A firm that hires medical equipment to hospitals by the day or week needs a mobile treatment console for heat therapy with cooled probes. Nurses wheel it from van to ward to theatre. It feeds a probe, pumps cooling saline through the probe's closed shaft, reads eight temperature sensors and shows the treatment on a touch screen. Units are knocked, wiped with disinfectant and used by people new to them. Consumables must change without tools, and a spill must not reach the electrics.

The firm supplies the generator module: 220 × 286 × 142 mm over feet and plugs, 9 kg, 450 W input. Its stocked cooling line is silicone, 2.4 mm bore and 5.6 mm outside. Bag lines end in a male Luer. Its instrument tray has a 12 mm h9 pin. Replacement screens are 19 inch with VESA 100 holes.

This is a premium product: reliability counts before price. The maker is an ordinary medical-equipment builder with machining, sheet metal, finishing, electronics and assembly, and outside suppliers for castings, plastics, rubber, profiles and printed parts.

| Need | Target or limit |
|---|---|
| Volume | 150 a year |
| Width over wheels, castors in line | 600 mm at most |
| Parked plan, castors any way round | 850 × 900 mm at most |
| Parked height | 1,900 mm at most |
| Mass without bags | 100 kg at most |
| Supply | 230 V, 800 W at most |
| Cooling flow | 150 ml/min at least, up to 2 bar |
| Screen mass | 4.5 to 6 kg |
| Screen height adjustment | 400 mm at least |
| Screen reach beyond the flank | 500 mm at least, at every height |
| Bags | two of 1 kg, raised by 250 mm |
| Instrument tray | 2 kg |
| Pull on handle | 300 N |
| Stability, IEC 60601-1 | 10° slope; push of 15% of weight at 1.5 m |
| Patient-side metal to earth | 1,500 V |

## Design

**What hire work decides**

Three cases size the console: somebody leaning on the stretched-out screen, somebody pushing the tower sideways, and a cooling line that splits during treatment. The first sizes the screen's support, the second the base, and the third decides where everything electrical stands.

**Standing up within 600 mm**

A push of 15% of the weight at 1.5 m tips the console unless its centre of mass lies 0.15 × 1,500 = 225 mm inside the tipping line. Ballast doesn't help, because the required push grows with it. The castors swivel 232 mm from the middle and trail by 35, so turned inward they leave 197 mm. Reaching 225 would take the full 600 mm over the wheels, before the screen's offset to the left is counted. The 544 mm drawn needs the "no pushing" mark that the standard allows. Before release the four legs need draw-out feet that reach far enough, every way the arm swings, for the push, the slope, a pull on the handle and a lean on the stretched-out screen. The arm needs a latch that opens only when they stand, and they must stay locked until it is folded again.

The base is one grey iron sand casting with four legs. A welded frame would need straightening before its castor and column seats were machined; the casting puts mass low and has all its seats milled afterwards. Walls are about 8 mm. Castors are bought medical units with 100 mm wheels, rated 100 kg each.

**Front and side covers without screws of their own outside**

A welded tube frame loses because it has no slots: the covers' edges would stand open or need visible screws. Four extruded 6063 corner rails, 1,030 mm long, carry the structure and hold the covers' edges in slots. One die serves all four, since a length turned end for end is its own mirror image; 600 rails a year use 618 m. M6 screws enter from both ends.

The covers are 2 mm 5052 sheet, laser cut and creased at 15°, with 22 inside brackets. The price is access: a dented side cover slides out only after the top is off, and the left one only after the screen arm is off too.

**Keeping saline away from mains**

The transformer and both supplies stand on the lowest deck, the generator above them, and the computer and boards on the top deck. The hoses lie between generator and boards, over a thermoformed ABS tray that drains through the base. A folded wall separates them from the generator's plugs, which all stand behind it. A leak sensor in the tray stops pump and output.

The coaxial socket and the four fluid ports sit in acetal bushes and cups, with (20 − 16.2)/2 = 1.9 mm of wall, to hold 1,500 V. Sensor and probe sockets are insulated and differ in size, so a plug fits only its own kind.

**Squeezing the cooling line**

A gear pump would put gears and shaft seals in the saline. A roller pump acts on the line from outside, and the line can be changed by hand. Four 14 mm acetal rollers run on an 18 mm radius. The drawn gap is 2.45 mm; tube pressure should open about 0.25 of play, leaving 2.7 against 3.2 mm of doubled wall, a 16% squeeze. An eccentric pin adjusts this by 0.3 each way.

The bore's area, 4.5 mm², times 154 mm of path gives 0.70 ml a turn; the rollers displace part of that, so I expect about 0.57. At 300 rpm that is 171 ml/min.

A NEMA 23 stepper drives the rotor directly, which saves a gearbox. It gives 0.6 N m continuously and 0.9 at peak. Moving the liquid at 2 bar takes only 0.2 MPa × 570 mm³ / 2π = 18 N mm; squeezing the tube takes most of the torque and has to be measured. The lid slides up 15.8 mm on a crank that locks 10° past centre.

**A screen that stays where it is put**

Friction alone would have to hold (5.2 + 0.8) kg × 9.81 × 0.35 m = 21 N m, plus about 2 for the links. The user would fight it at every move. A parallelogram with a 900 N gas spring keeps the screen upright and carries the weight: at a lever of 24 mm the spring gives 21.6 N m before it stiffens. Its foot moves on a screw from 19 to 39 mm under the pivot, which covers lighter and heavier screens.

The links are 350 mm long and swing 39° each way, so the screen travels 2 × 350 × sin 39° = 440 mm. Three upright swivels share one hollow steel pin design with lined bushes. Stretched out, the arm loads its root with about 49 N m; a hand leaning with 150 N adds 111. Bending stress in the pin reaches about 250 MPa, half the steel's yield. The 18 mm groove for the friction screw sees about as much (some 100 N m on 417 mm³) before its sharp corners raise it, so it needs radii and a fatigue sum. An 8 mm steel plate ties the root to both left rails.

The screen's centre of mass lies about 63 mm from the tilt axis and needs 3.2 N m; two friction washers under disc springs should give about 6.

The arm's castings are A356. Five are investment cast, and the lower link is sand cast round a core. At 150 a year neither needs a die-casting tool. One 5 mm USB-C cable runs mostly inside, with open loops at the joints; its 12 mm plug passes the 13 mm pins.

**Bags, tray and handle**

A 16 mm rod slides 300 mm in a 28 mm stainless tube, with a rubber buffer in case it drops. The front arm carries the tray's pin 192 mm from its pivot. Swung forward, the pin is 267 mm from the bracket's seat on the rail: 20 N × 0.267 m = 5.3 N m. A dowel and a diamond pin, 27 mm apart, take this into the rail at about 200 N each. The handle's feet stand 40 mm from the top deck's cover screws, with 50 mm steel discs on both faces of the rear cover.

**Building and servicing**

Castors go into the base, then two side frames built on the bench. The front covers and the tray with its hose follow while the tower is empty; the decks slide in from the rear, and the side covers come down their slots. Pump, hoses, wall and panel are next, then the top, pole and arm. The gas spring is pinned slack and loaded by its screw. The rear cover and then the waist band close the tower, and the pump's line is laid in last. For service the band's rear half comes off before the rear cover; mains inlet, bonding pin and pedal socket stay wired.

**Check against the brief**

- Volume: not costed. The connector panel's moulded surround is the clearest doubt, since its tool serves only 150 a year.
- Width over wheels: met, 544 mm.
- Parked plan: met, 731 × 847 mm with brake pedals outward and the arm folded over the tower.
- Parked height: met, 1,712 mm.
- Mass: estimated at 81 to 87 kg; to be weighed.
- Supply: met, about 620 W before losses: 450 for the generator, at most 120 on the 24 V side (5 A fuse) and 46 for computer and screen.
- Flow: 171 ml/min expected; to be tested at 2 bar.
- Consumables and spills: line and bags change without tools; tray and wall are to be tested with a split line, since the pump's motor and some low-voltage parts stand on the wet side of the wall, where a spill can reach them. The lid, pressure and leak sensors, the light barrier and the flow socket are therefore bought sealed to IP67. The motor isn't sealed, so the need is missed: before release it must get either a sealed type that fits into the 17 mm between it and the pressure sensor, or a hood there that keeps water out and still lets its heat go. Whether saline from a leaking bag stays out of the rear cover's open vents isn't shown; a drip edge or baffles there have to be worked out.
- Screen mass: 4.5 to 6 kg needs about 20 to 25 N m with head and links, and the balance screw's range gives 17 to 35 (900 N × 19 to 39 mm); to be tested.
- Height adjustment: met, 440 mm.
- Reach: met, about 560 mm beyond the waist band at either end of the lift.
- Bags: 300 mm of travel meets the lift; the clamp's hold is to be tested.
- Tray: to be tested.
- Handle: strength to be tested. The rear castors stand 360 mm behind the middle. At 285 mm, like the front ones, a rearward pull of about 260 N (839 N × 0.275 m / 0.895 m) would tip the console with the brakes on; now it takes about 330 N (850 N × 0.346 m / 0.895 m) with the arm parked, but only about 307 if the console weighs 81 kg (795 N × 0.346 m / 0.895 m), so mass and balance must be measured before this counts as met. An arm stretched out to the rear takes about 61 of the 294 N m at 850 N away, its own 49 and the 12 it gives forward when parked. That leaves about 260 N again, or 240 at 81 kg, a miss: the draw-out feet must withstand this pull too, and until they do the arm must be folded or the brakes released first.
- Slope: about 11° estimated with the arm stretched out and a 5.2 kg screen; to be tested. A 6 kg screen with both bags raised may use up that margin, so the feet have to be sized for that load.
- Push: missed sideways, about 106 N against 128 with the arm parked and 66 with it stretched out, and at the limit forward. With the arm swung forward it is missed that way too; by how much is still to be worked out. The mark stays, for moves with the feet in.
- Insulation: to be tested at 1,500 V.
- Knocks and disinfectant: not shown; a loaded unit has to be run against door frames and over sills, and paint, plastics and rubber wiped with the hospitals' own agents.

Other weak spots remain. About 125 N down on the stretched-out screen tips the console. The root swivel's friction, about 3 N m, holds a stretched arm only to about 3.5° of slope (sin⁻¹ 3/49), so it must be folded and latched before a ramp. The inner hoses carry saline and need flushing between hires. The changes needed before release are not in the model yet: it still lacks the draw-out feet with their lock, the arm's latch, the radii in the swivel pins' grooves, the splash-proofing of the pump's motor and the drip edge or baffles at the rear vents.

design.py (build123d, millimetres) builds the pieces and their assembly, and ends with product, the parts list, where each made piece names the folder of its shop programs. Its other words: bodies: what moves as one, the first standing still; joins: how the copies of a body hold; joints: a tree, each at 0 in the pose drawn; stops: copies that meet at the end of a range; loops: pins that close a linkage; couples: gears, screws, belts and cables; rolls: how it runs on the floor; cables: drawn only; order: each copy with the way it comes from, and how far; show: about six seconds of the product at work; along: threaded on before the wire is fixed; carries: the load of its use; yearly: how many are made in a year; spec: the ratings, loads, sizes and flows of such a product; drives: what moves each axis; tools: tool points with their payload. Part 1 of 5:

FILE: design.py
"""Mobile treatment console: a tower on castors with a balanced screen arm, a roller pump and a drip pole."""

import functools
import math

from build123d import *


# Metric threads: pitch, tap drill, clearance hole, hexagon key
THREADS = {3: (0.5, 2.5, 3.4, 2.5), 4: (0.7, 3.3, 4.5, 3), 5: (0.8, 4.2, 5.5, 4), 6: (1, 5, 6.6, 5), 8: (1.25, 6.8, 9, 6), 12: (1.75, 10.2, 13.5, 10)}
LEAD_IN = 0.5
CLINCH = {3: (4.2, 6.3, 1.5), 4: (5.4, 7.9, 2)}  # self-clinching nuts: hole, body, height
TIGHT = {4: 3.98, 5: 4.98, 6: 5.97, 8: 7.97}  # reamers for m6 dowels that are pressed in
SHEET, BEND_R, CAST_R = 2, 2, 1.5

# Castors and base
WHEEL_D, WHEEL_W, CASTOR_W, CASTOR_H = 100, 21, 76, 116
CASTOR_TRAIL, CASTOR_STEM = 35, 14
CASTOR_X, CASTOR_Y, CASTOR_REAR_Y = 232, 285, 360  # the rear ones stand further back, against a pull on the handle
BASE_H, BASE_WALL, BASE_DRAFT, BASE_RIM, PAD_H, PAD_SKIRT = 42, 8, 2, 4, 2, 3
LEG_R, LEG_FRONT_X, LEG_SIDE_Y, LEG_FLAT_R, LEG_SLOPE = 28, 134, 112, 238, 5
ROOM_DRAFT, BASE_RIB, BASE_HUB_R, DRAIN_D, DRAIN_PITCH, SPOT_D, SPOT_DEPTH = 5, 6, 16, 9, 140, 14, 2

# Tower
FRONT_Y, SIDE_X, FACET = -190, 193, 15
FRONT_FLAT, SIDE_FLAT = 104, 140
REAR_Y = 164  # inside of the rear cover
TOWER_Z = CASTOR_H + BASE_H + PAD_H
RAIL_L, RAIL_X, RAIL_Y, RAIL_R, RAIL_PROUD = 1030, 143, 114, 30, 1.8
RAIL_WALL, SLOT_W, SLOT_DEPTH, SLOT_PLAY = 6, 3, 7, 0.7  # the slots take 2 mm sheet with four coats of powder
RAIL_PORTS, PORT_BOSS_R, PORT_THREAD = [(161, 148), (152, 123)], 6.5, 22  # screw ports for M6
RAIL_SCREW_Y = 137
TOP_Z = TOWER_Z + RAIL_L
COVER_Z, COVER_PLAY, WAIST_Z = TOWER_Z, 0.8, 841  # the covers stand on the same faced pads as the rails
CAP_H, CAP_WALL, CAP_PLAY, CAP_DRAFT, CAP_R = 18, 2.7, 0.6, 3, 3
BAND_Z, BAND_H, BAND_T, BAND_LIP, BAND_GROOVE = 826, 30, 6, 8, (17, 20)
# Angle brackets on welded studs hold each cover to its two rails, in the middle of the slots
COVER_BRACKET_ZS = {"Lower cover": (300, 660, 790), "Left cover": (350, 750, 1150), "Right cover": (350, 750, 1150), "Upper cover": (880, 1150)}
COVER_BRACKET_W, COVER_BRACKET_LEGS, COVER_BRACKET_HOLES, COVER_BRACKET_SLOT = 20, (14, 26), (8.5, 18), (8, 6)  # legs and holes: on the rail, on the cover
BAND_SCREW_Z, SEAT_S = 834, 64  # SEAT_S: middle of a rail's side face, from the cover's crease

# Decks and what stands on them
POWER_Z, GENERATOR_Z, TRAY_Z, CONTROL_Z = 225, 430, 592, 960
LEVELS = (POWER_Z, GENERATOR_Z, TRAY_Z, CONTROL_Z)
DECK_LEVELS = {"Power deck": POWER_Z, "Generator deck": GENERATOR_Z, "Control deck": CONTROL_Z, "Top plate": TOP_Z + SHEET}
DECK_FRONT, DECK_FLANGE, DECK_LIP, DECK_PLAY, SCREW_DROP, RELIEF, COVER_SCREW_X = -156, 35, 14, 1, 26, 2, 120
BEARER_L, LEDGE_W, LEDGE_SCREW_X, GUARD_SCREW_Y = 298, 24, 131, -45
LEDGE_SCREW_YS = {GENERATOR_Z: (GUARD_SCREW_Y, RAIL_SCREW_Y), TRAY_Z: (-RAIL_SCREW_Y, GUARD_SCREW_Y)}  # the other levels are screwed down at the rails
TRANSFORMER_AT, TRANSFORMER_D, TRANSFORMER_H = (56, -62), 165, 78  # on the side away from the screen arm
LIMITER_AT, LIMITER_SIZE, LIMITER_HOLES = (58, 120), (36, 46, 28), 58
SUPPLY_SIZE, SUPPLY_HOLES = (159, 97, 30), (117, 77)
SUPPLY_PLACES = [Location((-76, -62, 0), (0, 0, 90)), Location((-45, 95, 0))]
TERMINAL_AT, TERMINAL_HOLES, EARTH_AT = (82, 72), 60, (100, 112)
EARTH_BAR_AT, EARTH_BAR, EARTH_BAR_HOLES, EARTH_PITCH = (76, 38), (84, 9, 8), 74, 8
COVER_STUD_Z, COVER_STUD_S, UPPER_STUD_Z, PLATE_STUD_AT = 310, -40, 875, (-18, 33)
TIE_HOLE, TIE_DROP, TIE_OUT = 4.8, 18, 6
RISERS = {"24 V": (-1, -80), "12 V": (-1, 60), "pedal": (-1, 85), "generator": (-1, -95), "fan 1": (-1, 23), "fan 2": (-1, 38), "screen": (-1, 5), "motor": (1, -5),
          "mains": (1, 80), "earth 1": (1, -60), "earth 2": (1, -38)}  # side, y
TIES = {GENERATOR_Z: ["24 V", "12 V", "pedal", "mains", "earth 1", "earth 2"], CONTROL_Z: ["24 V", "12 V", "pedal", "generator", "fan 1", "fan 2", "screen", "motor"]}
GENERATOR_AT, GENERATOR_SIZE, GENERATOR_HOLES = (0, -8), (220, 250, 130), (190, 270)
GENERATOR_PLUGS = {"mains": (90, 60), "control": (-90, 60), "interlock": (-90, 20), "coax": (50, 50), "probe 1": (-20, 50), "probe 2": (-45, 50)}  # all behind the wet bay
COMPUTER_AT, COMPUTER_SIZE, COMPUTER_HOLES = (-82, 62), (100, 130, 42), (60, 146)
DRIVER_AT, DRIVER_SIZE, DRIVER_HOLES = (85, 20), (75, 106, 34), 118
BOARD_T, STANDOFF_H, BOARD_EDGE = 1.6, 10, 5
CONTROL_BOARD_AT, CONTROL_BOARD = (-58, -76), (150, 100)
CONTROL_PLUGS = {"supply": (-60, 36), "stop": (-34, -42), "pump power": (58, 36), "step": (67, 14), "speed": (-18, -42), "lid": (-3, -42), "start": (14, -42), "pedal": (-67, -2),
                 "computer": (2, 42), "sensors": (67, -14), "fan 1": (-67, 12), "fan 2": (-67, -16), "generator": (-53, -42), "flow": (33, -42), "pressure": (48, -42), "leak": (67, -32)}
SENSOR_BOARD_AT, SENSOR_BOARD = (81, -91), (104, 70)
SENSOR_PLUGS, SENSOR_BUS = [(-35 + 10 * k, -27) for k in range(8)], (-22, 28)
BACKING_T, BACKING_H, BACKING_L, BACKING_SCREWS = 8, 110, 298, 84

# Rear cover
FAN_SIZE, FAN_T, FAN_HOLES, FAN_X, FAN_Z = 120, 25, 105, 66, 505
VENT_W, VENT_PITCH, VENT_L, VENT_ROWS, VENT_ZS = 5, 11, 90, 7, (330, 1070)
HANDLE_D, HANDLE_SPAN, HANDLE_OUT, HANDLE_R, HANDLE_Z, ROSETTE = 16, 220, 60, 32, 895, (50, 5)
REAR_WINDOW, REAR_EARTH_AT = (246, 64), (0, 340)

# Inlet, bonding pin and pedal socket sit in the power deck's rear wall, behind the cover's window, and stay wired when the cover comes off
INLET_WALL, INLET_WALL_SCREW_X = 80, 132
INLET_AT, INLET_CUT, INLET_SCREWS = (95, 265), (27.5, 47.5), 40
PEDAL_AT, BONDING_AT = (-95, 272), (0, 272)

# Connector panel
PANEL_Z, POD_OUT = 1010, 28
POD_BASE, POD_FACE, POD_BASE_SHIFT, POD_FACE_SHIFT, POD_BACK, POD_R = (243, 278), (231, 246), -3, 2, 22, 13
POD_DRAFT, POD_BOSS, POD_PILOT, POD_LANDS = 0.6, 8.4, 3.5, 241.4
POD_WALL, POD_WINDOW, POD_MULLION, POD_SCREWS, STUD_PITCH = 3, (152, 174), (22, 34), (76, 220), (166, 140)
PLATE, PLATE_T, PLATE_R = (183, 197), 3, 12
FIELD, FIELD_X, FIELD_Y, FIELD_DEPTH = (52, 153), 56, -15, 1
COLUMN_X, COLUMN_TOP, COLUMN_PITCH = 54, 47, 30
COAX_Y, START_Y, STOP_Y = 71, -4, -73
PROBE_SOCKETS = [(-COLUMN_X, COLUMN_TOP), (-COLUMN_X, -25)]
SENSOR_SOCKETS = [(-COLUMN_X, 11), (-46, -64), (-64, -74)] + [(COLUMN_X, COLUMN_TOP - COLUMN_PITCH * k) for k in range(5)]
SOCKET_DEPTH, SOCKET_SHANK, LONG_SHANK = 20, 12, 14

# What is metal and reaches the patient, the coaxial socket and the four fluid ports, is held off the earthed panels by a bush and a cup:
# 1.9 mm of acetal and 4.5 mm of creepage at least, for 1500 V.
INSULATOR_D, INSULATOR_BORE, INSULATOR_FLANGE, INSULATOR_SLEEVE, INSULATOR_CUP, INSULATOR_RECESS = 26, 16.2, 2, (20, 5.8), 4.5, 3
INSULATOR_HOLE = INSULATOR_SLEEVE[0] + 0.2

# Fluid ports
PORT_S, PORT_Z, PORT_PITCH, PORT_PLATE, PORT_PLATE_Y, PORT_PLATE_T = 46, 698, 49, (52, 156), 2, 1
ELBOW_OUT, ELBOW_ARM, BARB_L, ELBOW_TO_PUMP, PORT_RING = 28, 24, 7, 168, 27
PORT_TAIL, HOSE_Y, HOSE_R = 24, -75, 40
HOSE_D, HOSE_BORE, GAUGE_L, GAUGE_H = 9, 4, 20, 24

# Wet bay behind the pump
BASIN_X, BASIN_REAR, BASIN_DEPTH, BASIN_DRAFT, TRAY_RIM, TRAY_REAR = 117, -44, 18, 5, 7, -30
TRAY_WALL, BASIN_THINNING = 2.6, 0.3  # what forming leaves of 3 mm at the rim, and how much less in the basin
GUARD_X, GUARD_Y, GUARD_FRONT, GUARD_H, GUARD_EAR, GUARD_FOOT = 108, -58, -160, 195, 22, 24
OUTFALL_AT, OUTFALL_D, OUTFALL_SEAT, OUTFALL_HOSE, LEAK_AT = (40, -163), 10, (16, 0.6), (6, 9), (-40, -140)

# Roller pump; x across, y up, z out of the cover
PUMP_Z, PUMP_W, PUMP_LOW, PUMP_SHOULDER, PUMP_TOP = 674, 95, 40, 50, 71
TUBE_D, TUBE_BORE = 5.6, 2.4
# The tube pushes 0.25 of play open, so that it works in a gap of 2.7, which squeezes its two walls by 16%.
# The lever's pin is an eccentric, with which that gap is set on the bench by 0.3 each way.
PINCH, ECCENTRIC, ECCENTRIC_D, ECCENTRIC_SLOT = 2.45, 0.3, 8, 1.5
ECCENTRIC_SHANK = ECCENTRIC_D - 0.04
ROLLERS, ROLLER_D, ROLLER_CIRCLE, ROLLER_PIN, ROLLER_PLAY = 4, 14, 18, 4, 0.25
LID_R, TRACK_WRAP, TRACK_FLANK, LID_GAP = 30, 46, 38, 3
TRACK_R, TRACK_W = ROLLER_CIRCLE + ROLLER_D / 2 + PINCH, 9.2
TUBE_R = TRACK_R - TUBE_D / 2 - 0.1
LID_BACK, PUMP_BACK, PUMP_WALLS, PUMP_FRONT, SHIELD_T, TUBE_Z = 17, 22, 44, 53, 3, 32
LANE_W, LANE_MOUTH, BARB_X, BARB_Y = 8, (21, -19), 30, -27
ROTOR_D, ROTOR_FLANGE, ROTOR_GROOVE, ROTOR_CORE, TANG_W, TANG_Z = 58, 4.5, 10, 16, 5, (-12, -5)  # the flanges stand 4 above the rollers
GROOVE_Z = TUBE_Z - ROTOR_GROOVE / 2
REAR_BEARING, FRONT_BEARING, BEARING_PLAY, END_FLOAT = (12, 21, 5), (8, 16, 5), 0.01, 0.2  # 6801 and 688 in H7 seats
ROTOR_END = PUMP_WALLS + FRONT_BEARING[2]
FACE_PINS, FACE_PIN, FACE_PIN_OUT = [(-40, -30), (40, -30)], (4, 12), 5
RETAINER_S, RETAINER_T, RETAINER_SEAT, RETAINER_TOP, RETAINER_NOTCH = 29, 10, 17.5, 26.5, 4.8  # along and square to the flank, from the axis
SHIELD_R, SHIELD_Y, SHIELD_SCREWS, PLUG_D = 36, -3, [(-24, -10), (24, -10)], 12
GRIP_W, GRIP_TOP, GRIP_BOTTOM, GRIP_SCREWS = 73, (47, 56), (32, 41), [(-25, 43), (25, 43)]
LID_GUIDE, LID_GUIDE_X, LID_GUIDE_Z, LID_SEAT_Y, LID_PLAY = (5, 50), 35, 22, 15, 0.5
LEVER_Y, LEVER_T, LEVER_HUB, LEVER_TIP, LEVER_PLAY, LEVER_PIN, FINGER_NOTCH = 55, 5, 13, 6, 0.3, (6, 16.5), (30, 27.5)
CRANK, CRANK_PIN, PAST_CENTRE = 8, (5, 12), 10
MAGNET, MAGNET_SEAT, MAGNET_R, REED, REED_HOLE = (3, 1), 3.1, 26, (2.75, 10), 3  # the magnet is in the lever, and holds the reed shut only about and past dead centre
LEVER_Z, LEVER_SWING, LID_LIFT = LID_BACK - LEVER_T - LEVER_PLAY, 180 + 2 * PAST_CENTRE, 2 * CRANK * math.cos(math.radians(PAST_CENTRE))
HEAD_SCREWS, BACK_SCREWS = [(-19, -29), (19, -29)], [(-14, 33), (14, 33)]
MOTOR_SIDE, MOTOR_L, MOTOR_HOLES, MOTOR_PILOT, MOTOR_SHAFT = 56.4, 56, 47.14, 38.1, (8, 21)  # NEMA 23
MOUNT, MOUNT_Y, SPIGOT_H = (70, 86, 32), 5, 5
MOTOR_Z = -SHEET - MOUNT[2]
HUB_D, HUB_Z, HUB_SCREW_Z, DISC_SEAT, DISC_Z, DISC_D, DISC_SLOTS, BARRIER_SCREWS = 20, (-31, -6), -23, 16, -16, 36, 12, 24

# Front arm and line holder
FRONT_ARM_AT, FRONT_ARM_L, FRONT_ARM_W, FRONT_ARM_H, FORK_GAP, KNUCKLE = (-181, -207, 787), 192, 25, 36, (8, 30), 13.5
FRONT_WASHER, TRAY_BUSH, BRACKET_T, BRACKET_W, BRACKET_HOLES, BRACKET_PIN = 1, (12, 16, 24, 2.5), 12, 30, (13, 24), (6, 18)
TRAY_BARB = 0.35
DIAMOND_D, DIAMOND_LAND, DIAMOND_FLANK = 5.98, 1.5, 30  # the head of the bracket's second pin, 6 f7
HOLDER_Z, HOLDER, HOLDER_TAIL, HOLDER_RIM, HOLDER_SCREWS = 1034, (36, 116, 24), (24, 26), 6, 44
JAW, JAW_YS, JAW_SINK = (22, 10, 14), (43, -51, -66), 6
HOLDER_SEAM_Y, HOLDER_SEAM_W, HOLDER_SLOT, HOLDER_SLOT_AT, HOLDER_SLOT_SINK = 17, 2, (17, 5), (14, 30), 3
NICHE_Z, NICHE_H = 1029, 140  # the right cover is set back behind the holder
NICHE_W, NICHE_RIM, NICHE_WALL, NICHE_R, NICHE_CORNER = 200, 10, 3, 4, 6
NICHE_DEPTH = (NICHE_W - SIDE_FLAT) / 2 * math.tan(math.radians(FACET))

# Drip pole
POLE_Y, POLE_D, POLE_WALL, POLE_TOP, ROD_D, ROD_TOP = 100, 28, 1.5, 1669, 16, 1712
POLE_TRAVEL, POLE_BUSH_L, PISTON_L, GUIDE, GUIDE_SCREWS_R = 300, 30, 20, (58, 6, 40, 24), 24
ROD_BORE, GUIDE_BORE, PISTON = ROD_D + 0.2, POLE_D + 0.2, (ROD_D + 0.1, POLE_D - 2 * POLE_WALL - 0.5)
POLE_DOT_Z, POLE_CLAMP_Z = 1659, 1650
BUFFER_H, REST_PIN_D, POLE_SEAL = 20, 8, (26.5, 2, 1.6)  # seal: bore, free and squeezed thickness
ROD_FOOT = POLE_TOP - POLE_BUSH_L - POLE_TRAVEL - PISTON_L
REST_PIN_Z = ROD_FOOT - BUFFER_H - REST_PIN_D / 2
HOOK_D, HOOK_Z, HOOK_RUN, HOOK_BEND, HOOK_R, HOOK_CUP, HOOK_DROP, HOOK_TIP = 5, 1701, 68, 60, 8, 13, 8, 9
BAG_LOOP, BAG_NECK, BAG_SEAM = 6, 24, (6, 2)  # the welded seam: width and thickness
BAG_ROWS = [(-15, 96, 5), (-55, 88, 33), (-95, 79, 51), (-135, 82, 62), (-175, 89, 58), (-215, 90, 10)]  # drop, width, thickness

# Screen arm: the three upright swivels share their pieces
BARREL_R, SEAM = 22, 1.5
PIN_D, PIN_BORE, PIN_MOUTH, PIN_SEAT, PIN_OUT, PIN_GROOVE, PIN_GROOVE_D = 20, 13, 1, 20, 27, (12, 17), 18
BUSH_D, BUSH_L, BUSH_FLANGE, BUSH_SEAT = 23, 10, 30, 26
STOP_R, STOP_W, STOP_H, STOP_ARC, STOP_SLOT, STOP_DEPTH = 17.6, 4, 10, 80, 4.4, 9
FRICTION_Z = sum(PIN_GROOVE) / 2
ROOT_AT, ROOT_H, ROOT_NOSE, ROOT_HEEL, ROOT_BOLTS, ROOT_WAY = (-230, -35, 892), 55, 33, 30, (30, 38), 14
CABLE_HOLE_D, CABLE_HOLE_AT, SCREEN_CABLE_D = 18, (ROOT_AT[1], -6), 5
USB_SHELL, USB_GRIP = (8.25, 2.4, 6.65), (12, 6.5, 20)  # USB Type-C plug, which passes every way of the arm
ELBOW_WAY, ELBOW_WINDOW, CABLE_MOUTH = 16, (33, 57), 1.4
ROOT_SWING, ROOT_RANGE, ELBOW_RANGE, SWIVEL_RANGE, TILT_RANGE = 20, (-110, 70), (-180, 0), (-10, 190), (-20, 21)
LINK_REACH, LINK_RISE, LINK_WALL = 155, 210, 5
LINK_ROWS = [(22, -22, 22, 0), (51, -22, 54, 1), (164, 113, 177, 1), (181, 133, 177, 0)]  # height, inner edge, outer edge, bevelled
ELBOW_TOP, UPPER_PIVOT, PIVOT_STEP = (54, 79), (44, 73), (-12, -48)
LIFT_L, LIFT_ANGLE, LIFT_W, LIFT_WALL, LIFT_END = 350, 39, 50, 4, 4
LIFT_CROWN, CROWN_R, CHEEKS, CHEEK_DROP = (150, 25), 4000, (23, 20), 2
# The lift link's crown ends 2.5 over a drum at each pivot, so that no gap opens for a finger. It stops on two beaks inside the link.
ELBOW_DRUM, HEAD_DRUM, PIVOT_BOSS, BEAK_W = 15.5, 13.5, 7.5, 26
ELBOW_BEAK, HEAD_BEAK = (20, 14), (-22, -28)  # the ends of each beak's land, along the link from its pivot
ROD_WAY_W, ROD_WAY_DROP, ROD_WAY_ANGLE = 12, 8.5, 42
LUG_T, FORK_W, PAD_W, PAD_PLAY, PIVOT_D, PIVOT_L, SPRING_U, SPRING_PIN_L = 34, 10.6, 14, 0.3, 8, 45, 283, 30
FORK_ROOT = 76  # the fork's ribs widen to this at the crown's height, and spread the spring's force along it
LINK_BUSH_BORE = PIVOT_D + 0.03  # these bushes are sized last, with a burnishing arbor after pressing, so that the m6 pins run free
STAY_T, STAY_FLOOR, STAY_EAR, STAY_CUT, STAY_HORN, WASHER_T = 1.5, 10, 7, (46, 9), (17, 33), 1.6
STAY_WALL = 30  # it stays 2.5 inside the link's cheek where the two lie furthest apart
STAY_W = LUG_T + 2 * WASHER_T + 2 * STAY_T
CABLE_COVER, CABLE_COVER_H, CABLE_COVER_SCREWS, CABLE_EXIT, STAY_WINDOW = (42, 186), (5, 2), (72, 160), 262, (64, 18)
SPRING_EYE, SPRING_TUBE, SPRING_ROD, SPRING_LONG, SPRING_STROKE = (16, 10, 24), (22, 153), 10, 304, 100
# The spring's foot rides on a screw, BALANCE under the upper pivot: 19 carries a screen of 4 kg and 36.5 one of 9 kg.
# At 39, with the arm raised, the spring is slack and its pins can be drawn.
BALANCE, BALANCE_RANGE, BALANCE_LEAN = 24, (19, 39), 10
SLIDER_W, SLIDER_TOP, SLIDER_BACK, SLIDER_NOSE, SLIDER_NUT = 21, 11, 11, 7.5, (11.8, 10.8, 9)  # nut: width, length, depth
SLIDER_HEEL, SLIDER_FOOT, HEEL_T, HEEL_NOTCH = 18, 12, 3, 10  # the slider bears between 15.7 over its pin and 11 under it, so that it never tips
ADJUSTER_X, ADJUSTER_SEAT, ADJUSTER_L, LOCK_H, ELBOW_STOCK = -15, 4, 35, 6, 1
STAY_DISC, TILT_DISC = (5.2, 10, 0.5, 0.06), (8.2, 16, 0.9, 0.18)  # DIN 2093 A: bore, outside, thickness, cone as fitted (free: 0.25 and 0.35)
SWIVEL_AT, SHELF_H, HEAD_WEB = (60, -80), 25, 10
TILT_AT, YOKE_H, NOSE_W, NOSE_R, TILT_STOP_R, TILT_STOP_D, TILT_WASHER_D = (79, 18), 35, 30, 14, 15, 6, 23
VESA, VESA_T, VESA_REACH, TILT_EAR = 100, 3, 28, 21.5  # VESA 100

# Screen; x across, y up, z out from its back
SCREEN, SCREEN_R = (416, 344), 10
WINDOW = (378, 303)  # it frees the whole 376.3 x 301.1 of a 19 inch module
SCREEN_T, BEZEL_T, BEZEL_LIP, PANEL, GASKET_T = 55, 18, 2, (396, 324, 13), 1.5  # the gasket is squeezed to 1
PANEL_PLAY, CORNER_RELIEF = 0.5, (6, 2)  # relief: diameter, and how far inside the seat's walls it is drilled
SHELL_WALL, SHELL_FLANGE, SHELL_BACK, SHELL_R = 2.8, 16, (330, 256), 24  # what forming leaves of a 1/8 inch sheet
SHELL_SPARE = 0.05  # the shell's back thins less than its slopes
CARRIER_W, CARRIER_CROWN, SCREEN_EDGE, SCREEN_SCREW_X, SCREEN_SCREW_Y = 130, 220, 5.5, 45, 110
SCREEN_CABLE, SCREEN_TIE, SCREEN_SOCKET_DEPTH, SCREEN_BEND = (-85, -60), (-85, 45), 15, 17.5
CONTROLLER_AT, CONTROLLER, CONTROLLER_SOCKET_X, SERVICE_LOOP_Y = (-115, 75), (90, 70, 10), -140, -120
SCREEN_SCREWS = [(x * SCREEN_SCREW_X, y * (SCREEN[1] / 2 - SCREEN_EDGE)) for x in (-1, 1) for y in (-1, 1)] + [(x * (SCREEN[0] / 2 - SCREEN_EDGE), y * SCREEN_SCREW_Y) for x in (-1, 1) for y in (-1, 1)]

BOTH = (-1, 1)
CORNERS = [(-1, -1), (1, -1), (-1, 1), (1, 1)]
LOW, HIGH = (Align.CENTER, Align.CENTER, Align.MIN), (Align.CENTER, Align.CENTER, Align.MAX)
UP, DOWN, LEFT, RIGHT, FORE, AFT = (0, 0, 1), (0, 0, -1), (-1, 0, 0), (1, 0, 0), (0, -1, 0), (0, 1, 0)


# ---------------------------------------------------------------- sketches and features

def sin(angle):
    return math.sin(math.radians(angle))


def cos(angle):
    return math.cos(math.radians(angle))


def tan(angle):
    return math.tan(math.radians(angle))


def polar(r, angle, about=(0, 0)):
    return about[0] + r * cos(angle), about[1] + r * sin(angle)


def turn(point, angle, about=(0, 0)):
    """A point of a frame that stands at about and is turned by angle."""
    return about[0] + point[0] * cos(angle) - point[1] * sin(angle), about[1] + point[0] * sin(angle) + point[1] * cos(angle)


def grid(pitch, about=(0, 0)):
    return [(about[0] + x * pitch[0] / 2, about[1] + y * pitch[1] / 2) for x, y in CORNERS]


def facing(point, way, across=None):
    """A place whose z points along way."""
    return Location(Plane(point, x_dir=across, z_dir=way))


def spot(place, *point):
    return (place * Pos(*point)).position


def heading(place, way=UP):
    return spot(place, *way) - place.position


def bent_line(corners, closed=False):
    """Straights and arcs through corners (x, y) or (x, y, radius)."""
    points, edges, ends = [Vector(c[0], c[1]) for c in corners], [], []
    for k, (corner, p) in enumerate(zip(corners, points)):
        if len(corner) < 3 or not corner[2] or not closed and k in (0, len(points) - 1):
            ends.append((p, None, p))
            continue
        a, b = (points[k - 1] - p).normalized(), (points[(k + 1) % len(points)] - p).normalized()
        half = a.get_angle(b) / 2
        ends.append((p + a * (corner[2] / tan(half)), p + (a + b).normalized() * (corner[2] / sin(half) - corner[2]), p + b * (corner[2] / tan(half))))
    for k, (start, middle, end) in enumerate(ends):
        if middle is not None:
            edges.append(Edge.make_three_point_arc(start, middle, end))
        following = ends[(k + 1) % len(ends)][0]
        if (closed or k + 1 < len(ends)) and (following - end).length > 1e-6:
            edges.append(Edge.make_line(end, following))
    return Wire(edges)


def rounded(*corners):
    """A polygon whose corners (x, y, radius) are rounded."""
    area = sum(a[0] * b[1] - b[0] * a[1] for a, b in zip(corners, corners[1:] + corners[:1]))
    return Face(bent_line(corners if area > 0 else corners[::-1], closed=True))


def belt(*wheels):
    """The outline that a belt takes anticlockwise round wheels (x, y, radius); a negative radius presses it in."""
    runs, edges = [], []
    for (x0, y0, r0), (x1, y1, r1) in zip(wheels, wheels[1:] + wheels[:1]):
        out = math.degrees(math.atan2(y1 - y0, x1 - x0) - math.acos((r0 - r1) / math.hypot(x1 - x0, y1 - y0)))
        runs.append((polar(r0, out, (x0, y0)), polar(r1, out, (x1, y1)), out))
    for (x, y, r), before, run in zip(wheels, runs[-1:] + runs[:-1], runs):
        if r:
            wrap = (run[2] - before[2]) % 360 - (360 if r < 0 else 0)
            edges.append(Edge.make_three_point_arc(before[1], polar(r, before[2] + wrap / 2, (x, y)), run[0]))
        edges.append(Edge.make_line(run[0], run[1]))
    return Face(Wire(edges))


def strip(corners, thickness, radius):
    """The section of bent sheet: its outside runs through corners, and its metal lies to the left."""
    points, inner, outer = [Vector(*c) for c in corners], [], []
    ways = [(b - a).normalized() for a, b in zip(points, points[1:])]
    for p, a, b in zip(points, ways[:1] + ways, ways + ways[-1:]):
        normal = Vector(0, 0, 1).cross(a + b).normalized()
        q = p + normal * (thickness / normal.dot(Vector(0, 0, 1).cross(a)))
        left = a.cross(b).Z
        radii = (0, 0) if abs(left) < 1e-9 else (radius + thickness, radius) if left > 0 else (radius, radius + thickness)
        outer.append((p.X, p.Y, radii[0]))
        inner.append((q.X, q.Y, radii[1]))
    return rounded(*outer, *inner[::-1])


def revolved(profile):
    """A round solid about z from corners (r, z) or (r, z, radius)."""
    return Solid.revolve(Plane.XZ * rounded(*profile), 360, Axis.Z)


def creases(solid, hollow=False):
    """The edges at which two faces meet at an angle: the ridges, or with hollow the inside corners."""
    sides = {}
    for face in solid.faces():
        for edge in face.edges():
            sides.setdefault(edge, []).append(face.normal_at(edge @ 0.5))
    return [edge for edge, (a, *_, b) in ((e, n + n[-1:]) for e, n in sides.items()) if a.get_angle(b) > 5 and solid.is_inside(edge @ 0.5 + (a - b) * 0.2) == hollow]


class Turned(BasePartObject):
    """A round body from its half section."""

    def __init__(self, *profile, mode=Mode.ADD):
        super().__init__(revolved(profile), mode=mode)


class Bore(BasePartObject):
    """A hole in steps (diameter, depth), with a lead-in; clear: how far it also cuts above its mouth."""

    def __init__(self, *steps, lead=0, clear=0):
        mouth = steps[0][0] / 2 + lead
        profile, top = [(0, clear), (mouth, clear)] + [(mouth, 0)] * bool(clear and lead), -lead if lead else None
        for d, depth in steps:
            profile += [(d / 2, top)] * (top is not None) + [(d / 2, -depth)]
            top = -depth
        super().__init__(revolved(profile + [(0, top)]), mode=Mode.SUBTRACT)


class Tapped(Bore):
    """A blind metric thread, drilled three pitches deeper."""

    def __init__(self, d, depth):
        super().__init__((d, depth), (THREADS[d][1], depth + 3 * THREADS[d][0]))


class Reamed(Bore):
    """A blind reamed hole, drilled a little deeper."""

    def __init__(self, d, depth, lead=0):
        super().__init__((d, depth), (round(d - 0.2, 1), depth + 0.5), lead=lead)


def clearance(d):
    return THREADS[d][2]


# ---------------------------------------------------------------- places

def front_facet(side, z=0):
    """On the outside of a front cover's wing, at its crease."""
    return facing((side * FRONT_FLAT / 2, FRONT_Y, z), (side * sin(FACET), -cos(FACET), 0), (cos(FACET), side * sin(FACET), 0))


def rail_seat(sx, sy, z, along=0):
    """On the side face of a corner rail."""
    crease = facing((sx * SIDE_X, sy * SIDE_FLAT / 2, z), (sx * cos(FACET), sy * sin(FACET), 0), (-sy * sin(FACET), sx * cos(FACET), 0))
    return crease * Pos(sx * sy * (SEAT_S + along), 0, RAIL_PROUD)


def on_front(x, z, out=0):
    return facing((x, FRONT_Y - out, z), FORE, RIGHT)


def on_rear(x, z, out=0):
    return facing((x, REAR_Y + SHEET + out, z), AFT, LEFT)


def port_place(side, row):
    return front_facet(side, PORT_Z + row * PORT_PITCH) * Pos(side * PORT_S, 0, PORT_PLATE_T)


def along_y(x, z, y, way=1):
    return facing((x, y, z), (0, way, 0), RIGHT)


FLIP = Rot(180, 0, 0)
CASTOR_SPOTS = [(sx * CASTOR_X, CASTOR_REAR_Y if sy > 0 else -CASTOR_Y) for sx, sy in CORNERS]
CASTORS = [Location((x, y, CASTOR_H), (0, 0, -90)) for x, y in CASTOR_SPOTS]
POWER, MIDDLE, CONTROL = Pos(0, 0, POWER_Z), Pos(0, 0, GENERATOR_Z), Pos(0, 0, CONTROL_Z)
BEARERS = [Location((side * RAIL_X, 0, z - SHEET), (0, 0, 90 + 90 * side)) for side in BOTH for z in LEVELS]
INLET, PEDAL_SOCKET, BONDING_PIN = [on_rear(x, z, -SHEET) for x, z in (INLET_AT, PEDAL_AT, BONDING_AT)]
TRAY = Pos(0, 0, TRAY_Z - SHEET)
CONTROL_PCB = CONTROL * Pos(*CONTROL_BOARD_AT, STANDOFF_H)
SENSOR_PCB = CONTROL * Pos(*SENSOR_BOARD_AT, STANDOFF_H)
FASCIA = on_front(0, PANEL_Z, POD_OUT)
PUMP = on_front(0, PUMP_Z)
INSULATORS = [FASCIA * Pos(0, COAX_Y)] + [port_place(side, row) for side in BOTH for row in (1, -1)]  # a port plate on its cover is as thick as the connector plate
COAX_SOCKET, *FLUID_PORTS = [place * Pos(0, 0, INSULATOR_FLANGE) for place in INSULATORS]
PORT_ELBOWS = [place * Rot(0, 0, angle) for place, angle in zip(FLUID_PORTS, (-90, -90, -90, ELBOW_TO_PUMP))]
ROLLER_PLACES = [polar(ROLLER_CIRCLE, 45 + 360 / ROLLERS * k) for k in range(ROLLERS)]
LEVER = PUMP * Location((0, LEVER_Y, LEVER_Z), (0, 0, -PAST_CENTRE))
CRANK_AT, REED_AT = polar(CRANK, -90 - PAST_CENTRE, (0, LEVER_Y)), polar(MAGNET_R, -PAST_CENTRE, (0, LEVER_Y))
LEVER_FLOOR = LEVER_Z - LEVER_PLAY
ECCENTRIC_LOCK = along_y(ECCENTRIC, LEVER_FLOOR / 2, PUMP_TOP)  # in the pump's body
FRONT_ARM = Pos(*FRONT_ARM_AT)
BRACKET_SEATS, BRACKET_PINS = [[rail_seat(-1, -1, FRONT_ARM_AT[2] + (FRONT_ARM_H + s * BRACKET_HOLES[1]) / 2, s * way * BRACKET_HOLES[0] / 2) for s in BOTH] for way in BOTH]
HOLDER_PLACE = rail_seat(1, -1, HOLDER_Z) * Rot(0, -90, 0) * Pos(0, 0, -HOLDER[2] / 2)
CAP_TOP = TOP_Z + SHEET + CAP_WALL
GUIDE_PLACES = [Pos(0, POLE_Y, z) for z in (CONTROL_Z, CAP_TOP + POLE_SEAL[2])]
GUIDE_SCREWS = [polar(GUIDE_SCREWS_R, angle) for angle in (30, 150, 270)]
HOOK_LOW = (HOOK_RUN + (HOOK_R + HOOK_CUP) * sin(HOOK_BEND) + HOOK_DROP * cos(HOOK_BEND), HOOK_Z - (HOOK_R + HOOK_CUP) * (1 - cos(HOOK_BEND)) - HOOK_DROP * sin(HOOK_BEND))

ROOT = Pos(*ROOT_AT)
LINK = ROOT * Location((0, 0, SEAM), (0, 0, 180 + ROOT_SWING))
LINK_TOP = LINK * Pos(LINK_REACH, 0, LINK_RISE)
ELBOW = Pos(spot(LINK_TOP, 0, 0, SEAM))
LOWER_PIVOT = (UPPER_PIVOT[0] + PIVOT_STEP[0], UPPER_PIVOT[1] + PIVOT_STEP[1])
SLIDEWAY = Location((UPPER_PIVOT[0], 0, UPPER_PIVOT[1]), (0, -BALANCE_LEAN, 0))  # in the elbow; the slider runs down its z
SLIDER, ADJUSTER = ELBOW * SLIDEWAY * Pos(0, 0, -BALANCE), ELBOW * SLIDEWAY * Pos(ADJUSTER_X, 0, -ADJUSTER_SEAT)
LIFT = ELBOW * Location((UPPER_PIVOT[0], 0, UPPER_PIVOT[1]), (0, -LIFT_ANGLE, 0))
STAY = ELBOW * Location((LOWER_PIVOT[0], 0, LOWER_PIVOT[1]), (0, -LIFT_ANGLE, 0))
HEAD = Pos(spot(LIFT, LIFT_L, 0, 0))
SHELF = HEAD * Pos(SWIVEL_AT[0], 0, SWIVEL_AT[1])
YOKE = SHELF * Location((0, 0, SEAM), (0, 0, -90))
TILT = facing(spot(YOKE, TILT_AT[0], 0, TILT_AT[1]), FORE, RIGHT)
DISPLAY = TILT * Pos(0, 0, VESA_REACH + SHELL_SPARE)
SPRING_FOOT, SPRING_HEAD = SLIDER.position, spot(LIFT, SPRING_U, 0, 0)
SPRING_SPAN = (SPRING_HEAD - SPRING_FOOT).length
SWIVELS = [ROOT, LINK_TOP * Rot(0, 0, 180), SHELF]  # the stop rib stands on each one's x
FRICTIONS = [place * along_y(0, FRICTION_Z - SEAM, way * PIN_GROOVE_D / 2, way) for place, way in ((LINK, -1), (ELBOW, 1), (YOKE, 1))]


# ---------------------------------------------------------------- base and tower

def facet_y(x, out):
    """Where a front wing's plane, moved out, crosses x."""
    return FRONT_Y + (x - FRONT_FLAT / 2) * tan(FACET) - out / cos(FACET)


def facet_x(y, out):
    """Where a side wing's plane, moved out, crosses y."""
    return SIDE_X - (abs(y) - SIDE_FLAT / 2) * tan(FACET) + out / cos(FACET)


def tower_corner(out):
    x = (facet_x(0, out) + facet_y(0, out) * tan(FACET)) / (1 - tan(FACET) ** 2)
    return x, facet_y(x, out)


def tower_side(out, radius=RAIL_R):
    """The right half of the outline that lies round the rails and covers, from front to rear."""
    lip, shift = RAIL_PROUD + out, RAIL_PROUD / sin(FACET) + out * tan(FACET / 2)
    rear = -facet_y(RAIL_X, RAIL_PROUD) + out
    return [(FRONT_FLAT / 2 + shift, FRONT_Y - out, radius), (*tower_corner(lip), RAIL_R + out), (SIDE_X + out, -SIDE_FLAT / 2 - shift, radius), (SIDE_X + out, SIDE_FLAT / 2 + shift, radius), (facet_x(rear, lip), rear, RAIL_R + out)]


def mirrored(corners):
    return [(-x, *rest) for x, *rest in corners[::-1]]


def tower_outline(out):
    return rounded(*tower_side(out), *mirrored(tower_side(out)))


def base_outline(inset=0):
    """The plan of the base with its four legs."""
    blend, crease = 10 + inset, 30 - inset
    fore = (LEG_FRONT_X - 3, facet_y(LEG_FRONT_X, BASE_RIM + RAIL_PROUD) - 10)
    flank = (facet_x(LEG_SIDE_Y, BASE_RIM + RAIL_PROUD) + 10, LEG_SIDE_Y - 3)
    half = [(FRONT_FLAT / 2 - 3, FRONT_Y - BASE_RIM - RAIL_PROUD + 30, crease), (*fore, -blend), (CASTOR_X, -CASTOR_Y, LEG_R - inset), (flank[0], -flank[1], -blend),
            (SIDE_X + BASE_RIM + RAIL_PROUD - 30, -SIDE_FLAT / 2 + 3, crease), (SIDE_X + BASE_RIM + RAIL_PROUD - 30, SIDE_FLAT / 2 - 3, crease),
            (*flank, -blend), (CASTOR_X, CASTOR_REAR_Y, LEG_R - inset), (fore[0], -fore[1], -blend)]
    return belt(*half, *mirrored(half))


def leg_slope(height):
    """What stays of the base under its flat top and the legs' falling backs."""
    reach = math.hypot(CASTOR_X, CASTOR_REAR_Y) + 2 * LEG_R
    return [(0, -10), (reach, -10), (reach, height - (reach - LEG_FLAT_R) * tan(LEG_SLOPE)), (LEG_FLAT_R, height, 30), (0, height)]


def rail_outline(sx, sy, grow=0, edge=0.5):
    corners = [(RAIL_X - grow, -RAIL_Y + grow, max(2, edge)), (RAIL_X - grow, facet_y(RAIL_X - grow, RAIL_PROUD + grow), edge), (*tower_corner(RAIL_PROUD + grow), RAIL_R + grow),
               (facet_x(RAIL_Y - grow, RAIL_PROUD + grow), -RAIL_Y + grow, edge)]
    return rounded(*[(sx * x, -sy * y, r) for x, y, r in corners])


def base_pockets(stock=0):
    with BuildPart() as room:
        with BuildSketch(Plane.XY.offset(-stock)):
            add(base_outline(BASE_WALL - 1 - stock * tan(ROOM_DRAFT)))
        extrude(amount=BASE_H + stock, taper=ROOM_DRAFT)
        Turned(*leg_slope(BASE_H - BASE_WALL), mode=Mode.INTERSECT)
        for plane, length in ((Plane.XZ, 2 * CASTOR_Y), (Plane.YZ, 2 * CASTOR_X)):  # two ribs
            with BuildSketch(plane):
                Polygon(*[(s * (BASE_RIB / 2 + z * tan(BASE_DRAFT)), z) for s, z in ((-1, -5), (1, -5), (1, BASE_H), (-1, BASE_H))], align=None)
            extrude(amount=length, both=True, mode=Mode.SUBTRACT)
        for r, places in ((BASE_HUB_R, [(0, 0)]), (LEG_R - BASE_WALL + 3, CASTOR_SPOTS)):
            with Locations(*places):
                Turned((0, -5), (r - 5 * tan(ROOM_DRAFT), -5), (r + BASE_H * tan(ROOM_DRAFT), BASE_H), (0, BASE_H), mode=Mode.SUBTRACT)
    return [pocket.fillet(3, [e for e in creases(pocket) if e.center().Z > 5]) for pocket in room.solids()]


def base_block(stock=0):
    with BuildPart() as base:
        with BuildSketch(Plane.XY.offset(-stock)):
            add(base_outline(-stock * tan(BASE_DRAFT)))
        extrude(amount=BASE_H + stock + 1, taper=BASE_DRAFT)
        Turned(*leg_slope(BASE_H), mode=Mode.INTERSECT)
        walls = [f for f in base.faces() if abs(f.normal_at().Z) < 0.5]
        fillet([e for f in walls for e in f.edges() if e.bounding_box().min.Z > 10], 3)
        rows = [(BASE_H - 1, 1 + PAD_SKIRT), (BASE_H + PAD_H, 0.5)] + [(BASE_H + PAD_H + stock, 0.5 - stock * tan(5))] * bool(stock)
        for sx, sy in CORNERS:  # each rail's foot flares into its leg
            add(Solid.make_loft([(Pos(0, 0, z) * rail_outline(sx, sy, grow, 2 + grow)).outer_wire() for z, grow in rows], ruled=True))
    return base.part


def make_base():
    with BuildPart() as base:
        add(base_block())
        add(base_pockets(), mode=Mode.SUBTRACT)
        with Locations(*[Pos(x, y) * FLIP for x, y in CASTOR_SPOTS]):
            Tapped(12, CASTOR_STEM + 1)
        with Locations(*[Pos(sx * x, sy * y, BASE_H - BASE_WALL) * FLIP for sx, sy in CORNERS for x, y in RAIL_PORTS]):
            Bore((SPOT_D, SPOT_DEPTH), (clearance(6), BASE_WALL + PAD_H))
        with Locations(*[(x, y, BASE_H) for x, y in grid((DRAIN_PITCH, DRAIN_PITCH))]):
            Bore((DRAIN_D, BASE_WALL))
        with Locations((*OUTFALL_AT, BASE_H)):  # for the drip tray's hose
            Bore((OUTFALL_D, BASE_WALL))
    return base.part


def rail_section(sx, sy):
    """The extrusion, with a slot for each of its two covers and two screw ports."""
    front = (RAIL_X, facet_y(RAIL_X, -SHEET / 2))
    side = (facet_x(RAIL_Y, -SHEET / 2), -RAIL_Y)
    with BuildSketch() as room:
        add(rail_outline(sx, sy, -RAIL_WALL))
        with Locations(*[(sx * x, sy * y) for x, y in RAIL_PORTS]):
            Circle(PORT_BOSS_R, mode=Mode.SUBTRACT)
        offset(amount=-2.5)
        offset(amount=2.5)
    with BuildSketch() as section:
        add(rail_outline(sx, sy))
        add(room.sketch, mode=Mode.SUBTRACT)
        for (x, y), angle in ((front, FACET), (side, 90 - FACET)):
            with Locations((sx * x, -sy * y)):
                RectangleRounded(2 * SLOT_DEPTH, SLOT_W, 0.4, rotation=-sx * sy * angle, mode=Mode.SUBTRACT)
        with Locations(*[(sx * x, sy * y) for x, y in RAIL_PORTS]):
            Circle(THREADS[6][1] / 2, mode=Mode.SUBTRACT)
    return section.sketch


def cover_brackets(name):
    """The corners between a cover's inside and its rails: x runs into the rail, y away from the cover."""
    side = {"Left cover": -1, "Right cover": 1}.get(name)
    if side:
        return [facing((side * facet_x(RAIL_Y, -SHEET), s * RAIL_Y, z), (0, 0, side * s), (0, s, 0)) for z in COVER_BRACKET_ZS[name] for s in BOTH]
    return [facing((s * RAIL_X, facet_y(RAIL_X, -SHEET), z), (0, 0, s), (s, 0, 0)) for z in COVER_BRACKET_ZS[name] for s in BOTH]


COVER_BRACKETS = [place for name in COVER_BRACKET_ZS for place in cover_brackets(name)]
ON_RAIL = facing((0, COVER_BRACKET_HOLES[0], 0), LEFT)  # a bracket's screw, and its stud
ON_COVER = Rot(0, 0, FACET) * along_y(-COVER_BRACKET_HOLES[1], 0, 0)


def make_cover_bracket():
    with BuildPart() as bracket:
        with BuildSketch():
            add(strip([polar(COVER_BRACKET_LEGS[1], 180 + FACET), (0, 0), (0, COVER_BRACKET_LEGS[0])], SHEET, BEND_R))
        extrude(amount=COVER_BRACKET_W / 2, both=True)
        with Locations(ON_RAIL * Pos(0, 0, SHEET)):
            Bore((clearance(4), SHEET))
        with BuildSketch(Plane(ON_COVER)):  # it takes the stud's flange, and the play of the cover's width
            SlotOverall(*COVER_BRACKET_SLOT)
        extrude(amount=SHEET, mode=Mode.SUBTRACT)
    return bracket.part


def rail_threads(sx, sy):
    """Each tapped hole of a rail: place, size, depth."""
    levels = [z - SCREW_DROP for z in LEVELS] + [ROOT_AT[2] - ROOT_H / 2 + s * BACKING_SCREWS / 2 for s in BOTH if sx < 0]
    holes = [(facing((sx * RAIL_X, sy * RAIL_SCREW_Y, z), (-sx, 0, 0)), 5, RAIL_WALL + 2) for z in levels]
    holes += [(rail_seat(sx, sy, BAND_SCREW_Z), 4, RAIL_WALL + 2)]
    holes += [(place * ON_RAIL, 4, RAIL_WALL + 2) for place in COVER_BRACKETS if sx * place.position.X > 0 and sy * place.position.Y > 0]
    holes += [(seat, 6, RAIL_WALL + 3) for seat in BRACKET_SEATS if (sx, sy) == (-1, -1)]
    holes += [(rail_seat(sx, sy, HOLDER_Z + s * HOLDER_SCREWS / 2), 4, RAIL_WALL + 2) for s in BOTH if (sx, sy) == (1, -1)]
    holes += [(facing((sx * x, sy * y, TOWER_Z), DOWN), 6, PORT_THREAD) for x, y in RAIL_PORTS]
    holes += [(facing((sx * RAIL_PORTS[0][0], sy * RAIL_PORTS[0][1], TOP_Z), UP), 6, PORT_THREAD)]
    return [(Pos(0, 0, -TOWER_Z) * place, d, depth) for place, d, depth in holes]


def rail_dowels(sx, sy):
    """The reamed holes that take the front bracket's pins: place, size, depth."""
    return [(Pos(0, 0, -TOWER_Z) * seat, BRACKET_PIN[0] + 0.02, RAIL_WALL + 2) for seat in BRACKET_PINS if (sx, sy) == (-1, -1)]


def rail(sx, sy):
    with BuildPart() as piece:
        extrude(rail_section(sx, sy), RAIL_L, dir=UP)
        for place, d, depth in rail_threads(sx, sy) + rail_dowels(sx, sy):
            with Locations(place):
                Bore((d, depth))
    return piece.part

def make_front_left_rail():
    return rail(-1, -1)


def make_front_right_rail():
    return rail(1, -1)


def make_rear_left_rail():
    return rail(-1, 1)


def make_rear_right_rail():
    return rail(1, 1)


def bowed_sheet(flat, reach, height):
    """A cover of three facets, which runs on into the rails' slots; it faces z and stands on y = 0."""
    wing = (reach - flat / 2) / cos(FACET) + SLOT_DEPTH - SLOT_PLAY + SHEET / 2 * tan(FACET)
    edge = polar(wing, -FACET, (flat / 2, 0))
    with BuildPart() as cover:
        with BuildSketch(Plane.XZ):
            add(strip([edge, (flat / 2, 0), (-flat / 2, 0), (-edge[0], edge[1])], SHEET, BEND_R))
        extrude(amount=-height)
    return cover.part


def make_lower_cover():
    here = on_front(0, COVER_Z).inverse()
    with BuildPart() as cover:
        add(bowed_sheet(FRONT_FLAT, RAIL_X, WAIST_Z - COVER_Z))
        for d, places in ((MOTOR_PILOT + 0.4, [(0, 0)]), (clearance(4), HEAD_SCREWS + BACK_SCREWS), (7, [REED_AT])):
            with Locations(*[here * PUMP * Pos(x, y) for x, y in places]):
                Bore((d, SHEET))
        with Locations(*[here * place for place in INSULATORS[1:]]):
            Bore((INSULATOR_HOLE, SHEET + PORT_PLATE_T))
        with Locations(here * port_place(-1, 0)):
            Bore((16.2, SHEET + PORT_PLATE_T))
    return cover.part


def make_upper_cover():
    with BuildPart() as cover:
        add(bowed_sheet(FRONT_FLAT, RAIL_X, TOP_Z - WAIST_Z - COVER_PLAY))
        with BuildSketch(Plane.XY.offset(-SHEET)):  # three windows behind the connector panel
            with Locations((0, PANEL_Z - WAIST_Z)):
                RectangleRounded(2 * POD_MULLION[0], POD_WINDOW[1], 8)
                with GridLocations(FRONT_FLAT, 0, 2, 1):
                    RectangleRounded(FRONT_FLAT - 2 * POD_MULLION[1], POD_WINDOW[1], 8)
        extrude(amount=SHEET + 1, both=True, mode=Mode.SUBTRACT)
        for side in BOTH:
            with BuildSketch(Plane(on_front(0, WAIST_Z).inverse() * front_facet(side, PANEL_Z))):
                with Locations((side * 8, 0)):
                    RectangleRounded(POD_WINDOW[0] - FRONT_FLAT - 16, POD_WINDOW[1], 8)
            extrude(amount=SHEET + 4, both=True, mode=Mode.SUBTRACT)
        with Locations(*grid(POD_SCREWS, (0, PANEL_Z - WAIST_Z))):
            Bore((clearance(4), SHEET))
    return cover.part


def side_cover():
    return bowed_sheet(SIDE_FLAT, RAIL_Y, TOP_Z - COVER_Z - COVER_PLAY)


def niche_window():
    with BuildSketch() as window:
        with Locations((0, NICHE_Z - COVER_Z)):
            RectangleRounded(NICHE_W, NICHE_H + 2 * (NICHE_DEPTH + NICHE_R), NICHE_CORNER)
    return window.sketch


def make_right_cover():
    """The window of the niche runs through both creases."""
    with BuildPart() as cover:
        add(side_cover())
        extrude(niche_window(), 2 * NICHE_DEPTH, dir=DOWN, mode=Mode.SUBTRACT)
    return cover.part


def niche_skin(wall=0):
    """All that lies behind the niche's face, set in by wall; the inside of the cover's flat is z = 0."""
    half, ramp, under = NICHE_W / 2 + 2 * NICHE_RIM, NICHE_H / 2 + wall * tan(22.5), -NICHE_DEPTH - 4 * NICHE_RIM
    crease = (SIDE_FLAT / 2 - (SHEET + wall) * tan(FACET / 2), -wall, 2 * NICHE_R - wall)
    bow = [crease, (half, -wall - (half - crease[0]) * tan(FACET)), (half, under)]
    dip = [(ramp, -NICHE_DEPTH - wall, NICHE_R + wall), (ramp + NICHE_DEPTH, -wall, NICHE_R - wall), (ramp + NICHE_DEPTH + 3 * NICHE_RIM, -wall), (ramp + NICHE_DEPTH + 3 * NICHE_RIM, under)]
    with BuildPart() as skin:
        with BuildSketch(Plane.XZ):
            add(rounded(*bow, *mirrored(bow)))
        extrude(amount=NICHE_H, both=True)
        with BuildSketch(Plane.YZ):
            add(rounded(*dip, *mirrored(dip)))
        extrude(amount=NICHE_W, both=True, mode=Mode.INTERSECT)
    return skin.part


def make_side_niche():
    """Its rim is glued behind the window of the right cover."""
    with BuildPart() as niche:
        add(niche_skin())
        add(niche_skin(NICHE_WALL), mode=Mode.SUBTRACT)
        Box(NICHE_W + 2 * NICHE_RIM, NICHE_H + 2 * (NICHE_DEPTH + NICHE_R + NICHE_RIM), 2 * NICHE_DEPTH, align=HIGH, mode=Mode.INTERSECT)
    return niche.part


def make_left_cover():
    with BuildPart() as cover:
        add(side_cover())
        with BuildSketch():  # the arm's root passes here
            with Locations((-ROOT_AT[1], ROOT_AT[2] - ROOT_H / 2 - COVER_Z)):
                RectangleRounded(2 * BARREL_R + 2, ROOT_H + 2, 1)
        extrude(amount=-SHEET, mode=Mode.SUBTRACT)
    return cover.part


def cover_screws(level):
    """Where the rear cover is screwed to the deck at a level: x, and the height over the deck."""
    return [(s * INLET_WALL_SCREW_X, SCREW_DROP) if level == POWER_Z else (s * COVER_SCREW_X, -SCREW_DROP) for s in BOTH]


def rear_screws():
    return [(x, level + z) for level in DECK_LEVELS.values() for x, z in cover_screws(level)]


def make_rear_cover():
    """Seen from behind, so that its x runs against the console's."""
    with BuildPart() as cover:
        with BuildSketch():
            with Locations((0, TOWER_Z)):
                RectangleRounded(2 * RAIL_X - 1, RAIL_L - CAP_H + 4, 2, align=(Align.CENTER, Align.MIN))
            with Locations(*[(s * FAN_X, z) for s in BOTH for z in VENT_ZS]):
                with GridLocations(0, VENT_PITCH, 1, VENT_ROWS):
                    SlotOverall(VENT_L, VENT_W, mode=Mode.SUBTRACT)
            for row in range(-4, 5):
                with Locations(*[(s * FAN_X, FAN_Z + row * VENT_PITCH) for s in BOTH]):
                    SlotOverall(round(2 * math.sqrt((FAN_SIZE / 2 - 4) ** 2 - (row * VENT_PITCH) ** 2)), VENT_W + 2, mode=Mode.SUBTRACT)
            with Locations((0, INLET_AT[1])):
                RectangleRounded(*REAR_WINDOW, 5, mode=Mode.SUBTRACT)
            for d, places in ((clearance(4), rear_screws()), (5.5, [p for s in BOTH for p in grid((FAN_HOLES, FAN_HOLES), (s * FAN_X, FAN_Z))]), (4, [REAR_EARTH_AT]),
                              (clearance(8), [(s * HANDLE_SPAN / 2, HANDLE_Z) for s in BOTH])):
                with Locations(*[(-x, z) for x, z in places]):
                    Circle(d / 2, mode=Mode.SUBTRACT)
        extrude(amount=-SHEET)
    return cover.part


def handle_path():
    return bent_line([(-HANDLE_SPAN / 2, 0), (-HANDLE_SPAN / 2, HANDLE_OUT, HANDLE_R), (HANDLE_SPAN / 2, HANDLE_OUT, HANDLE_R), (HANDLE_SPAN / 2, 0)])


def make_handle():
    with BuildPart() as handle:
        with BuildSketch(Plane.XZ):
            with Locations((-HANDLE_SPAN / 2, 0)):
                Circle(HANDLE_D / 2)
        sweep(path=handle_path())
        with Locations(*[facing((s * HANDLE_SPAN / 2, 0, 0), FORE) for s in BOTH]):
            Tapped(8, 16)
    return handle.part


def make_handle_rosette():
    """One on each side of the rear cover spreads the load of a handle's foot.."""
    return sleeve(clearance(8), *ROSETTE)


def band_section():
    """Across the band: x toward the tower from the line that it is bent about, y up."""
    inner, (low, high) = BAND_LIP / 2, BAND_GROOVE
    floor, skirt = inner - BAND_T / 2, inner - BAND_T
    return rounded((inner, 0, 0.5), (inner, BAND_H, 0.5), (-inner, BAND_H, 4), (-inner, high, 2), (floor, high, 0.5), (floor, low, 0.5), (skirt, low, 1), (skirt, 0, 3))


def band_corners(front):
    """Anticlockwise round the tower; the two halves butt on the right and leave the arm's root free on the left."""
    right = tower_side(BAND_LIP / 2, RAIL_R + BAND_LIP / 2)
    left, x, gap = mirrored(right), SIDE_X + BAND_LIP / 2, BARREL_R + 1
    if front:
        return [(-x, ROOT_AT[1] - gap), *left[2:], *right[:3], (x, -0.25)]
    return [(x, 0.25), *right[3:], *left[:2], (-x, ROOT_AT[1] + gap)]


def band_seats(front):
    return [rail_seat(sx, -1 if front else 1, BAND_SCREW_Z - BAND_Z) * Pos(0, 0, BAND_T) for sx in BOTH]


def band(front):
    corners = band_corners(front)
    start, way = Vector(*corners[0][:2]), (Vector(*corners[1][:2]) - Vector(*corners[0][:2])).normalized()
    with BuildPart() as piece:
        with BuildSketch(Plane(start, x_dir=Vector(UP).cross(way), z_dir=way)):
            add(band_section())
        sweep(path=bent_line(corners))
        with Locations(*band_seats(front)):
            Bore((clearance(4), BAND_T + 1), lead=2.25)
    return piece.part


def make_front_band():
    return band(True)


def make_rear_band():
    return band(False)


def ledge_screws(*ys):
    return [(side * LEDGE_SCREW_X, y) for side in BOTH for y in ys or (-RAIL_SCREW_Y, RAIL_SCREW_Y)]


def make_deck_bearer():
    """It ties a front rail to the rear one, and a deck lies on its ledge."""
    with BuildPart() as bearer:
        with BuildSketch(Plane.XZ):
            add(strip([(LEDGE_W, 0), (0, 0), (0, -DECK_FLANGE)], SHEET, BEND_R))
        extrude(amount=BEARER_L / 2, both=True)
        with Locations(*[facing((0, s * RAIL_SCREW_Y, SHEET - SCREW_DROP), LEFT) for s in BOTH]):
            Bore((clearance(5), SHEET))
        with Locations(*[facing((0, y, SHEET - TIE_DROP), LEFT) for y in {-side * y for side, y in RISERS.values()}]):
            Bore((TIE_HOLE, SHEET))
        with Locations(*[(RAIL_X - LEDGE_SCREW_X, s * y) for s in BOTH for y in (RAIL_SCREW_Y, GUARD_SCREW_Y)]):
            Bore((CLINCH[4][0], SHEET))
    return bearer.part


def deck(wall=0, screw_ys=()):
    """A shelf that slides in between the rails and lies on two bearers; its top is z = 0. With wall, its rear flange stands up so high."""
    rear = [(REAR_Y - SHEET, wall), (REAR_Y - SHEET, 0)] if wall else [(REAR_Y, -DECK_FLANGE), (REAR_Y, 0)]
    with BuildPart() as shelf:
        with BuildSketch(Plane.YZ):
            add(strip([*rear, (DECK_FRONT, 0), (DECK_FRONT, -DECK_LIP)], SHEET, BEND_R))
        extrude(amount=RAIL_X - DECK_PLAY, both=True)
        with Locations(*[(s * RAIL_X, DECK_FRONT) for s in BOTH]):  # the lip passes between the bearers' ledges
            Box(2 * (LEDGE_W + DECK_PLAY), 2 * (SHEET + BEND_R + RELIEF), 2 * DECK_FLANGE, mode=Mode.SUBTRACT)
        with Locations(*ledge_screws(*screw_ys)):
            Bore((clearance(4), SHEET))
    return shelf.part
